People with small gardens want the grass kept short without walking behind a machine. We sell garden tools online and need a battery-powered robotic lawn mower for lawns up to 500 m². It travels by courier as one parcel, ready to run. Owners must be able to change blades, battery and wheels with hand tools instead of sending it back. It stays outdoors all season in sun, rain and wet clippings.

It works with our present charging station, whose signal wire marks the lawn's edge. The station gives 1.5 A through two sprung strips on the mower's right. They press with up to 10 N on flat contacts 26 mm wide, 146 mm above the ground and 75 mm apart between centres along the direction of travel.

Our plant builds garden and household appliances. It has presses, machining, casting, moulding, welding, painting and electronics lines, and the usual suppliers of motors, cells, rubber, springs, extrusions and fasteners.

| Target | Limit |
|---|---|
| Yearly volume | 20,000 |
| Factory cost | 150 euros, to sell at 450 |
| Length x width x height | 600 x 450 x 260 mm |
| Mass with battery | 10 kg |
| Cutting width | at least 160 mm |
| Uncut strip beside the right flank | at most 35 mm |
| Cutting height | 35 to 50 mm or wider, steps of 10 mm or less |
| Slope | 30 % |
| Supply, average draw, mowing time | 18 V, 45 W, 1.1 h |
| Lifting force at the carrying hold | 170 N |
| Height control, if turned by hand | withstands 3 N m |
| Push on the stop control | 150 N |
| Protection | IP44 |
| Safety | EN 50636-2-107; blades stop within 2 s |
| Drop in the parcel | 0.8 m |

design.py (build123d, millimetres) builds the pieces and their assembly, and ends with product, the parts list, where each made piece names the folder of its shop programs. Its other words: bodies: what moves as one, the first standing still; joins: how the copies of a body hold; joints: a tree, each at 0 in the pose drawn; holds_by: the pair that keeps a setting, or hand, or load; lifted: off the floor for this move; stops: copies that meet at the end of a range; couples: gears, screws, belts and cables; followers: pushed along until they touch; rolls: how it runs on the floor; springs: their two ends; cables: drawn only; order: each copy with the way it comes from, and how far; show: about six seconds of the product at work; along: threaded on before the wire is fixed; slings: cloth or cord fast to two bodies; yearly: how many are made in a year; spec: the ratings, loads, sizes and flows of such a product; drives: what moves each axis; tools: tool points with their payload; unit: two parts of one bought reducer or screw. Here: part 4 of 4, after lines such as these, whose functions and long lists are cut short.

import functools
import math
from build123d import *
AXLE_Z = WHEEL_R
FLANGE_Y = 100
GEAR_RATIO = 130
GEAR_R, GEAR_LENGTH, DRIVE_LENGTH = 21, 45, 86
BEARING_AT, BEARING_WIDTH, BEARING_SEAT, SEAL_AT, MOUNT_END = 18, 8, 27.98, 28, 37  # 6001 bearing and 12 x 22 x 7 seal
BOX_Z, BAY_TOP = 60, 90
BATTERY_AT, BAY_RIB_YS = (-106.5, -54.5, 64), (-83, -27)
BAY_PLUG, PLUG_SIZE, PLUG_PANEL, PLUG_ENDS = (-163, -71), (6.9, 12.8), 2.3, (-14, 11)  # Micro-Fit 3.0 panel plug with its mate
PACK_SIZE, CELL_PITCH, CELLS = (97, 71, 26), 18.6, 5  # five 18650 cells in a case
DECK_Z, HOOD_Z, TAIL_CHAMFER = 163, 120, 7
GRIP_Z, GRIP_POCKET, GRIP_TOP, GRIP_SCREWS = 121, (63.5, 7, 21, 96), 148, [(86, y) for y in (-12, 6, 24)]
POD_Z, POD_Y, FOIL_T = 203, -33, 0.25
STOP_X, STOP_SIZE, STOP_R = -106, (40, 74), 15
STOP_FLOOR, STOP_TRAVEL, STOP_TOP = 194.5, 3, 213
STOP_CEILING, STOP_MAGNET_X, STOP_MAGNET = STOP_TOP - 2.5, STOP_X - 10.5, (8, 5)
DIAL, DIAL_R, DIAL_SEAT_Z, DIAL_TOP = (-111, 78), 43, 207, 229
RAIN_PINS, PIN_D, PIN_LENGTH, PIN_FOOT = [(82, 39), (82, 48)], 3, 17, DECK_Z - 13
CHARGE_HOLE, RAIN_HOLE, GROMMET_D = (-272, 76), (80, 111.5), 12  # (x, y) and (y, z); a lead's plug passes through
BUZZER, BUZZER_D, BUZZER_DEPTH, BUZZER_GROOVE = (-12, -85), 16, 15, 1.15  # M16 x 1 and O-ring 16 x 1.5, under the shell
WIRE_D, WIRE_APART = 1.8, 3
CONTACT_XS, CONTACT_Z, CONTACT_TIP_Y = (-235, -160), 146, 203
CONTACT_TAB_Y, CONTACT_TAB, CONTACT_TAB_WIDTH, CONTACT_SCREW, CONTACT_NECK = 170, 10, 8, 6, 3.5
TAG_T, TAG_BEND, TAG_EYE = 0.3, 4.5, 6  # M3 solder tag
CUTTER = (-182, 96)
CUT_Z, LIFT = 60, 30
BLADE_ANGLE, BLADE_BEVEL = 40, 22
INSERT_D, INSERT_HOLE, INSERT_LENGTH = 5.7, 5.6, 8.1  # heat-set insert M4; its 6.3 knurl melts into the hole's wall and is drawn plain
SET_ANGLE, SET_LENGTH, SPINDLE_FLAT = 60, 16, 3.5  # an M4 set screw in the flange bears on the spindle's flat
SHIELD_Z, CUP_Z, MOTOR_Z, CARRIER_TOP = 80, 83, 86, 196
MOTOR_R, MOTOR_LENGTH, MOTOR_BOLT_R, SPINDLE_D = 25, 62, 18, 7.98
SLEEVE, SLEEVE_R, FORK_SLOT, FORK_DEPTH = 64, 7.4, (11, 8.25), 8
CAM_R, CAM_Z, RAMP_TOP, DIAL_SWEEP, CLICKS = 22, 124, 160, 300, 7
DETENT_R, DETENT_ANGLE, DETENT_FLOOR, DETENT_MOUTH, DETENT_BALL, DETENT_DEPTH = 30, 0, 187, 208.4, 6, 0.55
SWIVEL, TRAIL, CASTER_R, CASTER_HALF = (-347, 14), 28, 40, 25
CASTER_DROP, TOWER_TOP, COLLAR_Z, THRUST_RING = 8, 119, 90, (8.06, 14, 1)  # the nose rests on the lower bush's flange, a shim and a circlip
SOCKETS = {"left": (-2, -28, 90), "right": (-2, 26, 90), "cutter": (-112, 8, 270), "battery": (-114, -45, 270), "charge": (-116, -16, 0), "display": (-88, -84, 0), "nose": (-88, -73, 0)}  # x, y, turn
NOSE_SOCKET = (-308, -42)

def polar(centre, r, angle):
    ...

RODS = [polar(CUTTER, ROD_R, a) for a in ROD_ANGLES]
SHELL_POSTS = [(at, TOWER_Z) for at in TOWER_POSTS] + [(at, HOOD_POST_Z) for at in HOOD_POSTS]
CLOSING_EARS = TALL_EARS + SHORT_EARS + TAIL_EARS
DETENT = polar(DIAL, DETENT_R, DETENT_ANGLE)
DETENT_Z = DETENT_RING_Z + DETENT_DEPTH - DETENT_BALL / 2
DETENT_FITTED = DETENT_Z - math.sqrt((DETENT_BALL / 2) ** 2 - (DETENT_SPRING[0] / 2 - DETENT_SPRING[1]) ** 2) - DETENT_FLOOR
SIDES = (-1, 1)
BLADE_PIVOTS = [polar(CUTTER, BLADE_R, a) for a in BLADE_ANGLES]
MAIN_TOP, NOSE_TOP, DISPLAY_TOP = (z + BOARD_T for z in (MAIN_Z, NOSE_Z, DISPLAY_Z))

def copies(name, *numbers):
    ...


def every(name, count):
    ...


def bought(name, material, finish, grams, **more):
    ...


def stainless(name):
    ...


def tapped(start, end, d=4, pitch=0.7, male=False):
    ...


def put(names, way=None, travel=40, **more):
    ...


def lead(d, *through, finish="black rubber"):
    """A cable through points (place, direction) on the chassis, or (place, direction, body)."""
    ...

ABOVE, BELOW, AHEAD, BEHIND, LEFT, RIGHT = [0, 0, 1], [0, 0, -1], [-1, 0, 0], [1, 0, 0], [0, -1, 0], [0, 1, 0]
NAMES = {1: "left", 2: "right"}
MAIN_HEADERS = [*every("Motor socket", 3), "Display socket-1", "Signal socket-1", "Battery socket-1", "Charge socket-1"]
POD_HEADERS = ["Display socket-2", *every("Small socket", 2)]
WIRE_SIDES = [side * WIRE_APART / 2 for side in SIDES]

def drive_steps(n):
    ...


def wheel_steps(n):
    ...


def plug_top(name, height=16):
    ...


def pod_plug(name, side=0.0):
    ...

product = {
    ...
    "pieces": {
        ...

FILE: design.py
        "Display socket": bought("JST XH header with plug, 12 pins", "PA6", "white plastic", 2.2),
        "Signal socket": bought("JST XH header with plug, 8 pins", "PA6", "white plastic", 1.5),
        "Small socket": bought("JST XH header with plug, 2 pins", "PA6", "white plastic", 0.5),
        "Buzzer": bought("panel buzzer 16 mm, IP67, 5 V 20 mA, 85 dB", "plastic", "black plastic", 5, threads=[tapped((0, 0, 0), (0, 0, -BUZZER_DEPTH), BUZZER_D, 1, True)]),
        "Buzzer nut": bought("thin panel nut M16x1, hexagon 19, 2.5 thick, brass", "brass", "nickel", 2.4, threads=[tapped((0, 0, 0), (0, 0, 2.5), BUZZER_D, 1)]),
        "Buzzer ring": {"bought": "ORING 16x1.5"},
        "Blade insert": bought("heat-set threaded insert M4 x 8.1, knurl 6.3, for a 5.6 hole, brass", "brass", "brass", 1, threads=[tapped((0, 0, 0), (0, 0, -INSERT_LENGTH))]),
        "Blade screw": bought("mower blade shoulder screw M4 x 6, shoulder 5.1 x 1.4, with thread lock", "stainless steel 304", "stainless steel", 1.8, threads=[tapped((0, 0, -1.4), (0, 0, -7.4), male=True)]),
        "Wheel washer": stainless("ISO7089 M8"),
        "Wheel nut": stainless("ISO7040 M8"),
        "Axle washer": bought("large washer ISO7093 M4, 12 x 1, stainless", "stainless steel 304", "stainless steel", 0.8),
        "Cover screw": stainless("TAPPING 2.2x6.5"),
        "Cap screw": stainless("TAPPING 2.9x13"),
        # Every M4 screw carries a patch of thread lock
        "Axle screw": stainless("ISO7045 M4x10"),
        "Stem screw": stainless("ISO7045 M4x16"),

        "Shield screw": stainless("ISO7380 M4x12"),
        "Set screw": stainless("ISO4026 M4x16"),
        **{name: stainless("ISO7380 M4x10") for name in ("Motor screw", "Hub screw")},
        **{name: stainless("TAPPING 3.9x16") for name in ("Hatch screw", "Gearbox screw")},
        **{name: stainless("TAPPING 3.9x13") for name in ("Deck screw", "Skirt screw", "Trim screw", "Shell screw", "Dial screw", "Guard screw", "Grip screw", "Board screw", "Holder screw")},
        "Strap screw": stainless("TAPPING 3.9x9.5"),
        **{name: stainless("TAPPING 2.9x9.5") for name in ("Display screw", "Contact screw")},
    },
    "bodies": {
        "chassis": ["Tub-1"],
        **{f"{side} wheel": [f"{name}-{n}" for name in ("Wheel", "Tyre", "Wheel cover", "Wheel cap", "Wheel washer", "Wheel nut", "Gear output", "Wheel bearing inner")] for n, side in NAMES.items()},
        **{f"{side} rotor": copies("Drive rotor", n) for n, side in NAMES.items()},
        "caster": ["Caster stem-1", "Magnet holder-1", "Lift magnet-1", "Stem screw-1", "Axle washer-1", "Axle screw-1", "Hub spacer-1", "Thrust ring-1", *every("Axle spacer", 2), *every("Circlip", 2), *every("Caster bearing inner", 2)],
        "caster wheel": [*every("Caster shell", 2), *every("Caster bearing outer", 2)],
        "dial": ["Dial-1", "Dial cap-1", "Dial screw-1", "Height cam-1"],
        "detent": ["Detent ball-1"],
        "carrier": ["Carrier-1", "Motor ring-1", "Cutter motor-1", "Shield-1", "Guard-1", *every("Guide bush", 2), *every("Motor screw", 3), *every("Shield screw", 3), *every("Guard screw", 3)],
        "disc": ["Disc-1", "Cutter rotor-1", "Hub-1", "Circlip-3", "Set screw-1", "Hub plate-1", *every("Hub screw", 3), *every("Blade insert", 3), *every("Blade screw", 3)],
        **{f"blade {n}": copies("Blade", n) for n in (1, 2, 3)},
        "stop button": ["Stop button-1", "Stop magnet-1", *every("Stop pin", 2)],
    },
    "joins": [
        *([f"{a}-{n}", f"{b}-{n}", how] for n in (1, 2) for a, b, how in (
            ("Tyre", "Wheel", "overmould"), ("Wheel cover", "Wheel", "weld"), ("Wheel cap", "Wheel", "snap"), ("Wheel bearing outer", "Motor mount", "press"),
            ("Wheel bearing inner", "Gear output", "glue"), ("Shaft seal", "Motor mount", "press"), ("Caster bearing outer", "Caster shell", "press"))),
        *([f"{a}-{n}", b, how] for n in (1, 2) for a, b, how in (
            ("Caster bush", "Tub-1", "press"), ("Guide rod", "Tub-1", "press"), ("Guide bush", "Carrier-1", "press"), ("Stop pin", "Stop button-1", "press"), ("Rain pin", "Deck-1", "press"), ("Grommet", "Deck-1", "snap"))),
        ["Circlip-1", "Caster stem-1", "snap"], ["Circlip-2", "Caster stem-1", "snap"], ["Circlip-3", "Cutter rotor-1", "snap"],
        ["Caster shell-1", "Caster shell-2", "weld"], ["Lift magnet-1", "Magnet holder-1", "glue"], ["Stop magnet-1", "Stop button-1", "glue"],
        ["Pot cap-1", "Tub-1", "glue"], ["Vent-1", "Tub-1", "snap"], ["Bay plug-1", "Tub-1", "snap"], ["Dial cap-1", "Dial-1", "snap"],
        ["Key foil-1", "Deck-1", "glue"], ["Hatch gasket-1", "Hatch-1", "glue"], *([name, "Hatch-1", "glue"] for name in every("Battery pad", 4)), ["Pull ribbon-1", "Battery-1", "glue"],
        ["Bellows-1", "Tub-1", "clamp"], ["Bellows tie-1", "Bellows-1", "clamp"],
        ["Bellows-1", "Carrier-1", "clamp"],  # the upper cuff is stretched over the cup and squeezed into its groove
        *([name, "Disc-1", "press"] for name in every("Blade insert", 3)),  # knurled and set with heat
        *([name, "Display board-1", "solder"] for name in ("Digits-1", *POD_HEADERS, *every("Key", 4))),
        *([name, "Main board-1", "solder"] for name in MAIN_HEADERS),
        ["Signal socket-2", "Nose board-1", "solder"],
    ],
    "joints": [
        *({"name": f"{side} {what}", "type": "hinge", "on": "chassis", "moves": f"{side} {what}", "at": [0, SIDES[n - 1] * y, AXLE_Z], "axis": LEFT}
          for n, side in NAMES.items() for what, y in (("wheel", FLANGE_Y + BEARING_AT + 4), ("rotor", FLANGE_Y - GEAR_LENGTH))),
        {"name": "caster", "type": "turn-slide", "on": "chassis", "moves": "caster", "at": [*SWIVEL, TOWER_TOP - 15], "axis": ABOVE, "range": [-CASTER_DROP, 0], "lifted": True, "holds_by": "load"},
        {"name": "caster roll", "type": "hinge", "on": "caster", "moves": "caster wheel", "at": [SWIVEL[0] + TRAIL, SWIVEL[1], CASTER_R], "axis": LEFT},
        {"name": "dial", "type": "hinge", "on": "chassis", "moves": "dial", "at": [*DIAL, DIAL_SEAT_Z], "axis": ABOVE, "range": [0, DIAL_SWEEP], "holds_by": ["Detent ball-1", "Dial-1"]},
        {"name": "detent", "type": "slide", "on": "chassis", "moves": "detent", "at": [*DETENT, DETENT_Z], "axis": ABOVE, "range": [-DETENT_DEPTH - 0.2, 0]},
        {"name": "height", "type": "slide", "on": "chassis", "moves": "carrier", "at": [*RODS[0], CARRIER_TOP - SLEEVE / 2], "axis": ABOVE, "range": [-LIFT, 0]},
        {"name": "disc", "type": "hinge", "on": "carrier", "moves": "disc", "at": [*CUTTER, MOTOR_Z], "axis": ABOVE},
        *({"name": f"blade {n}", "type": "hinge", "on": "disc", "moves": f"blade {n}", "at": [*at, CUT_Z], "axis": ABOVE} for n, at in enumerate(BLADE_PIVOTS, 1)),
        {"name": "stop", "type": "slide", "on": "chassis", "moves": "stop button", "at": [STOP_X, POD_Y, STOP_FLOOR], "axis": ABOVE, "range": [-STOP_TRAVEL, 0]},
    ],
    "stops": [
        {"joint": "dial", "at": 0, "between": ["Dial-1", "Deck-1"]}, {"joint": "dial", "at": DIAL_SWEEP, "between": ["Dial-1", "Deck-1"]},
        {"joint": "stop", "at": 0, "between": ["Stop pin-1", "Deck-1"]}, {"joint": "stop", "at": -STOP_TRAVEL, "between": ["Stop button-1", "Deck-1"]},
        {"joint": "caster.slide", "at": 0, "between": ["Thrust ring-1", "Caster bush-1"]}, {"joint": "caster.slide", "at": -CASTER_DROP, "between": ["Magnet holder-1", "Caster bush-2"]},
    ],
    "couples": [{"follows": f"{side} rotor", "drive": f"{side} wheel", "ratio": GEAR_RATIO, "between": [f"Drive rotor-{n}", f"Gear output-{n}"], "unit": True} for n, side in NAMES.items()],
    "followers": [{"joint": "height", "between": ["Carrier-1", "Height cam-1"], "toward": -1}, {"joint": "detent", "between": ["Detent ball-1", "Dial-1"], "toward": 1}],
    "springs": [
        {"copy": "Stop spring-1", "from": ["chassis", [STOP_X, POD_Y, STOP_FLOOR]], "to": ["stop button", [STOP_X, POD_Y, STOP_CEILING]]},
        {"copy": "Detent spring-1", "from": ["chassis", [*DETENT, DETENT_FLOOR]], "to": ["detent", [*DETENT, DETENT_FLOOR + DETENT_FITTED]]},
    ],
    "slings": [["Bellows-1", "chassis", "carrier"]],  # a rubber boot that folds as the carrier sinks, and bears no load
    "rolls": {"along": AHEAD, "wheels": [["left wheel", "Tyre-1"], ["right wheel", "Tyre-2"], ["caster roll", "Caster shell-1", "Caster shell-2"]]},
    "drives": [
        *({"joint": f"{side} wheel", "by": [f"Gear motor-{n}", f"Drive rotor-{n}"], "rated": 2.5, "peak": 5, "speed": 180} for n, side in NAMES.items()),
        {"joint": "disc", "by": ["Cutter motor-1", "Cutter rotor-1"], "rated": 0.2, "peak": 0.4, "speed": 16800},
    ],
    "tools": [{"on": "Disc-1", "at": [*CUTTER, CUT_Z], "payload_kg": 0}],
    # Supply: the pack gives 18 V (20 V full) through the bay plug, two pins to a pole, a 10 A fuse and the main switch, a P-channel FET. The on/off key closes it and the processor holds it;
    # open, it leaves bridges and rails dead. The contacts bring the station's 1.5 A through a diode and a switch to the pack's side of it.
    # A buck converter gives 5 V 1 A from the switched rail or from the contacts, so the station wakes a mower whose pack is flat; a regulator gives 3.3 V 0.5 A.
    # Left and right motor (1.2 A, 2.5 A peak) and cutter motor (4 A, 8 A peak): a three-phase bridge each on the main board, driven with sine waves; phases and Hall sensors share one cable to its motor socket.
    # A shunt and a comparator chop each wheel's current at 2.5 A. The processor reads all three currents, holds their sum to 8 A, and feels an obstacle by the wheels'.
    # The stop button's magnet is read by two linear Hall sensors on the display board. One holds the run line up while the button is at rest; a press, a lost magnet or a broken wire drops it,
    # and all three bridges then close their low sides and brake, without the processor. The other tells the processor, which stays stopped until the start key is pressed.
    # Keys, digits, rain pins (two wires to an analogue input) and buzzer (two wires to a transistor on the 5 V rail) plug into the display board and share its cable.
    # Wire coils and the linear Hall sensor beside the caster's magnet: nose cable. Tilt sensor and radio sit on the main board.
    # The charge and rain leads come as finished looms with their grommets on. A loom of several wires is drawn as one cable
    "cables": [
        # The pack's plus, thermistor and minus wires are long enough to lift it out before it is unplugged
        *(lead(2, ((BATTERY_AT[0] - PACK_SIZE[0] / 2, -35 - 1.5 * s, 83), [-0.8, -0.6, 0]), ((BAY_PLUG[0] + s, -49, 73), [0, -0.7, -0.7]), ((BAY_PLUG[0] + s, BAY_PLUG[1] + 10, BAY_TOP + PLUG_ENDS[0] - 10), LEFT),
               ((BAY_PLUG[0] + s, BAY_PLUG[1], BAY_TOP + PLUG_ENDS[0]), ABOVE), finish=f"{colour} rubber") for s, colour in ((-2.2, "red"), (0, "white"), (2.2, "black"))),
        lead(4, ((*BAY_PLUG, BAY_TOP + PLUG_ENDS[1]), ABOVE), ((BAY_PLUG[0] + 3, -59, 135), [0.25, 0.4, 0.9]), ((-134, SOCKETS["battery"][1], 164), BEHIND), (plug_top("battery"), BELOW), finish="red rubber"),
        *(lead(4, ((4 * s, s * (FLANGE_Y - DRIVE_LENGTH), 106), [0, -s, 0]), ((4 * s, s, 122), ABOVE), ((4 * s, s, 145), ABOVE), ((2 * s - 1, 14 * s, 159), [0, s, 0]), (plug_top(NAMES[n]), BELOW)) for n, s in zip(NAMES, SIDES)),
        lead(4.5, ((*polar(CUTTER, 8, 230), MOTOR_Z + MOTOR_LENGTH), ABOVE, "carrier"), ((*polar(CUTTER, 12, 230), 184), ABOVE, "carrier"), ((*polar(CUTTER, 32, 230), 203), [*polar((0, 0), 1, 230), 0], "carrier"),
             ((*polar(CUTTER, 54, 230), 182), BELOW, "carrier"), ((-205, 30, 112), [0.6, -0.8, 0]), ((-150, SOCKETS["cutter"][1], 140), [0.5, 0, 0.87]), ((-128, SOCKETS["cutter"][1], 164), BEHIND), (plug_top("cutter"), BELOW)),
        lead(4, (plug_top("nose", 10), ABOVE), ((-102, -73, 153), AHEAD), ((-150, -79, 128), [-0.8, -0.1, -0.6]), ((-200, -85, 112), AHEAD), ((-266, -74, 114), [-0.75, 0.3, 0.5]),
             ((-295, -45, NOSE_TOP + 23), [-0.95, 0.3, 0]), ((*NOSE_SOCKET, NOSE_TOP + 10), BELOW), finish="grey rubber"),
        # Only the display cable and the charge lead tie the top to the tub. Both lie in a long loop ahead of the main board, so the top is stood beside the tub to plug them in
        lead(4, (plug_top("display", 10), ABOVE), ((-102, -84, 153), AHEAD), ((-190, -82, 138), AHEAD), ((-245, -62, 138), [-0.8, 0.6, 0]), ((-274, -18, 136), RIGHT), ((-245, 8, 136), BEHIND),
             ((-185, -30, 140), [0.95, -0.3, 0.1]), ((-108, POD_Y, 156), BEHIND), (pod_plug("display"), ABOVE), finish="grey rubber"),
        *(lead(WIRE_D, ((x, CONTACT_TAB_Y - TAG_EYE - 1, CONTACT_Z - CONTACT_SCREW + TAG_BEND + 1), LEFT), ((x, 157, CONTACT_Z + 1), [0, -0.9, 0.4]), ((x - 5, 151 + s, 160), [-0.5, 0, 0.85]), ((-250, 140 + 2 * s, 169), [-0.7, -0.7, 0]),
               ((CHARGE_HOLE[0] + s, 88, 176), LEFT), ((CHARGE_HOLE[0] + s, CHARGE_HOLE[1], DECK_Z + 2), BELOW), ((CHARGE_HOLE[0] + s, CHARGE_HOLE[1], DECK_Z - 6), BELOW),
               ((-274 + s, 40, 104), LEFT), ((-272 + s, -40, 104), LEFT), ((-245, -68 + s, 104), BEHIND), ((-222 - s, -40, 104), RIGHT), ((-222 - s, -10, 104), RIGHT), ((-204, 6 + s, 104), BEHIND),
               ((-150, SOCKETS["charge"][1] + s, 136), [0.5, 0, 0.87]), ((-127, SOCKETS["charge"][1] + s, 160), BEHIND), ((SOCKETS["charge"][0], SOCKETS["charge"][1] + s, MAIN_TOP + 16), BELOW), finish=colour)
          for x, s, colour in zip(CONTACT_XS, WIRE_SIDES, ("red rubber", "black rubber"))),
        *(lead(WIRE_D, ((*at, PIN_FOOT), BELOW), ((80, 66, 133 + s), [-0.4, 0.9, 0]), ((65, RAIN_HOLE[0] + s, 122), [-0.5, 0, -0.85]), ((52, RAIN_HOLE[0] + s, RAIN_HOLE[1]), AHEAD),
               ((39, RAIN_HOLE[0] + s, RAIN_HOLE[1]), AHEAD), ((26, 76 + s, 128), [-0.4, -0.3, 0.85]), ((-10, 52 + s, 152), [-0.85, -0.5, 0]),
               ((-72, 4 + s, 154), [-0.85, -0.5, 0.1]), (pod_plug("rain", s), ABOVE), finish="white rubber") for at, s in zip(RAIN_PINS, WIRE_SIDES)),
        *(lead(1.4, ((BUZZER[0], BUZZER[1] + s, DECK_Z - BUZZER_DEPTH), BELOW), ((-21, -83 + s, 140), [-0.95, 0.3, 0]), ((-72, -64 + s, 152), [-0.9, 0.25, 0.3]), (pod_plug("buzzer", s), ABOVE), finish=colour)
          for s, colour in zip(WIRE_SIDES, ("red rubber", "black rubber"))),
    ],
    "order": [
        put(["Tub-1"]), put(["Caster bush-1", "Vent-1", "Pot cap-1", "Bay plug-1"], BELOW, 50), put(["Caster bush-2", *every("Guide rod", 2)], ABOVE, 60),
        {"group": "caster wheel", "steps": [put(["Caster shell-1"]), put(["Caster shell-2"], RIGHT), put(["Caster bearing outer-1", "Caster bearing inner-1"], LEFT),
                                            put(["Hub spacer-1"], RIGHT, 50), put(["Caster bearing outer-2", "Caster bearing inner-2"], RIGHT)]},
        {"group": "caster", "steps": [put(["Caster stem-1"]), put(["Circlip-1"], ABOVE, 50), put(["Thrust ring-1"], ABOVE, 50),
                                      *(put([name], LEFT, 70) for name in ("Circlip-2", "Axle spacer-2", "@caster wheel", "Axle spacer-1", "Axle washer-1", "Axle screw-1"))]},
        put(["@caster"], BELOW, 90), *(put([name], ABOVE) for name in ("Magnet holder-1", "Lift magnet-1", "Stem screw-1", "Caster cap-1")), put(every("Cap screw", 2), ABOVE),
        *drive_steps(1), *drive_steps(2), put(every("Motor strap", 2), ABOVE, 60), put(every("Strap screw", 4), ABOVE, 60),
        put(["Height cam-1"], ABOVE, 100),
        {"group": "cutter", "steps": [put(["Carrier-1"]), put(["Guide bush-1"], BELOW, 70), put(["Guide bush-2"], ABOVE),
                                      put(["Motor ring-1"], ABOVE, 130), put(["Cutter motor-1", "Cutter rotor-1"], ABOVE, 140), put(every("Motor screw", 3), BELOW), put(["Bellows-1"], BELOW, 120)]},
        put(["@cutter"], ABOVE, 160), put(["Bellows tie-1"], in_place="tied"),
        {"group": "main board", "steps": [put(["Main board-1"]), put(MAIN_HEADERS, ABOVE)]},
        {"group": "nose board", "steps": [put(["Nose board-1"]), put(["Signal socket-2"], ABOVE)]},
        put(["@main board"], ABOVE, 100), put(["@nose board"], ABOVE, 100), put(every("Board screw", 6), ABOVE),
        put(["Front cord-1", "Rear cord-1"], ABOVE, 130),
        {"group": "display", "steps": [put(["Display board-1"]), put(["Digits-1", *every("Key", 4)], ABOVE), put(POD_HEADERS, BELOW)]},
        {"group": "stop button", "steps": [put(["Stop button-1"]), put(["Stop magnet-1"], BELOW)]},
        {"group": "contacts", "steps": [put(["Contact holder-1"]), put(every("Contact", 2), LEFT, 50), put(every("Solder tag", 2), LEFT), put(every("Contact screw", 2), LEFT)]},
        {"group": "skirt", "steps": [put(["Skirt-1"]), put(["Side strip-1"], BELOW, 80), put(["Comb-1"], BELOW, 80), put(every("Trim screw", 5), BELOW, 70), put(["@contacts"], RIGHT, 60), put(every("Holder screw", 2), LEFT, 30)]},
        {"group": "top", "steps": [
            put(["Deck-1"]), put(["Grommet-1", "Stop spring-1", "Key foil-1", "Buzzer ring-1"], ABOVE), put(["Grommet-2"], BEHIND, 20), put(every("Rain pin", 2), BELOW, 60), put(["Buzzer-1"], ABOVE), put(["Buzzer nut-1"], BELOW, 80),
            put(["@stop button"], ABOVE), put(every("Stop pin", 2), BELOW, 120), put(["@display"], BELOW, 110), put(every("Display screw", 4), BELOW, 100),
            put(["@skirt"], ABOVE, 190), put(every("Skirt screw", 6), ABOVE, 100)]},
        put(["Shield-1"], BELOW, 70), put(every("Shield screw", 3), BELOW, 60), put(["Hub-1"], BELOW, 60), put(["Circlip-3"], BELOW), put(["Set screw-1"], [*polar((0, 0), 1, BLADE_ANGLE + SET_ANGLE), 0], 25),
        *wheel_steps(1), *wheel_steps(2),
        put(["@top"], ABOVE, 200), put(every("Deck screw", len(CLOSING_EARS)), BELOW, 80),
        {"group": "disc", "steps": [put(["Disc-1"]), put(every("Blade insert", 3), BELOW), put(every("Blade", 3), BELOW), put(every("Blade screw", 3), BELOW)]},
        put(["@disc"], BELOW, 60), put(["Hub plate-1"], BELOW), put(every("Hub screw", 3), BELOW), put(["Guard-1"], BELOW, 60), put(every("Guard screw", 3), BELOW, 60),
        *(put([name], ABOVE) for name in ("Journal ring-1", "Detent spring-1", "Detent ball-1", "Dial-1", "Dial screw-1", "Dial cap-1")),
        put(["Shell-1"], ABOVE, 180), put(every("Shell screw", len(SHELL_POSTS)), BELOW, 130), put(["Grip-1"], BELOW, 100), put(every("Grip screw", 3), BELOW),
        {"group": "pack", "steps": [put(["Battery-1"]), put(["Pull ribbon-1"], BELOW)]}, put(["@pack"], BELOW, 60),
        {"group": "hatch", "steps": [put(["Hatch-1"]), put(["Hatch gasket-1", *every("Battery pad", 4)], ABOVE), put(["Service cover-1"], BELOW), put(every("Cover screw", 2), BELOW)]},
        put(["@hatch"], BELOW), put(every("Hatch screw", 4), BELOW),
    ],
    "show": [
        {"move": {"dial": 200}, "seconds": 1.2},
        {"move": {"roll": 450, "disc": 2880}, "seconds": 2.4, "steady": True},
        {"move": {"roll": 200, "disc": 4320, "caster.turn": 180}, "seconds": 1.4, "steady": True},
        {"move": {"stop": -STOP_TRAVEL}, "seconds": 0.4},
        {"move": {"stop": 0, "dial": 0}, "seconds": 0.8},
    ],
    "spec": {"size": [542, 401, 236], "grams": 8800, "volts": 18, "watts": 45, "ip": 44, "run_hours": 1.1,
             "loads": [{"on": "Grip-1", "newtons": 170, "way": ABOVE, "at": [*GRIP_POCKET[:2], GRIP_TOP]}, {"joint": "dial", "newton_metres": 3}, {"joint": "stop", "newtons": 150}]},
}
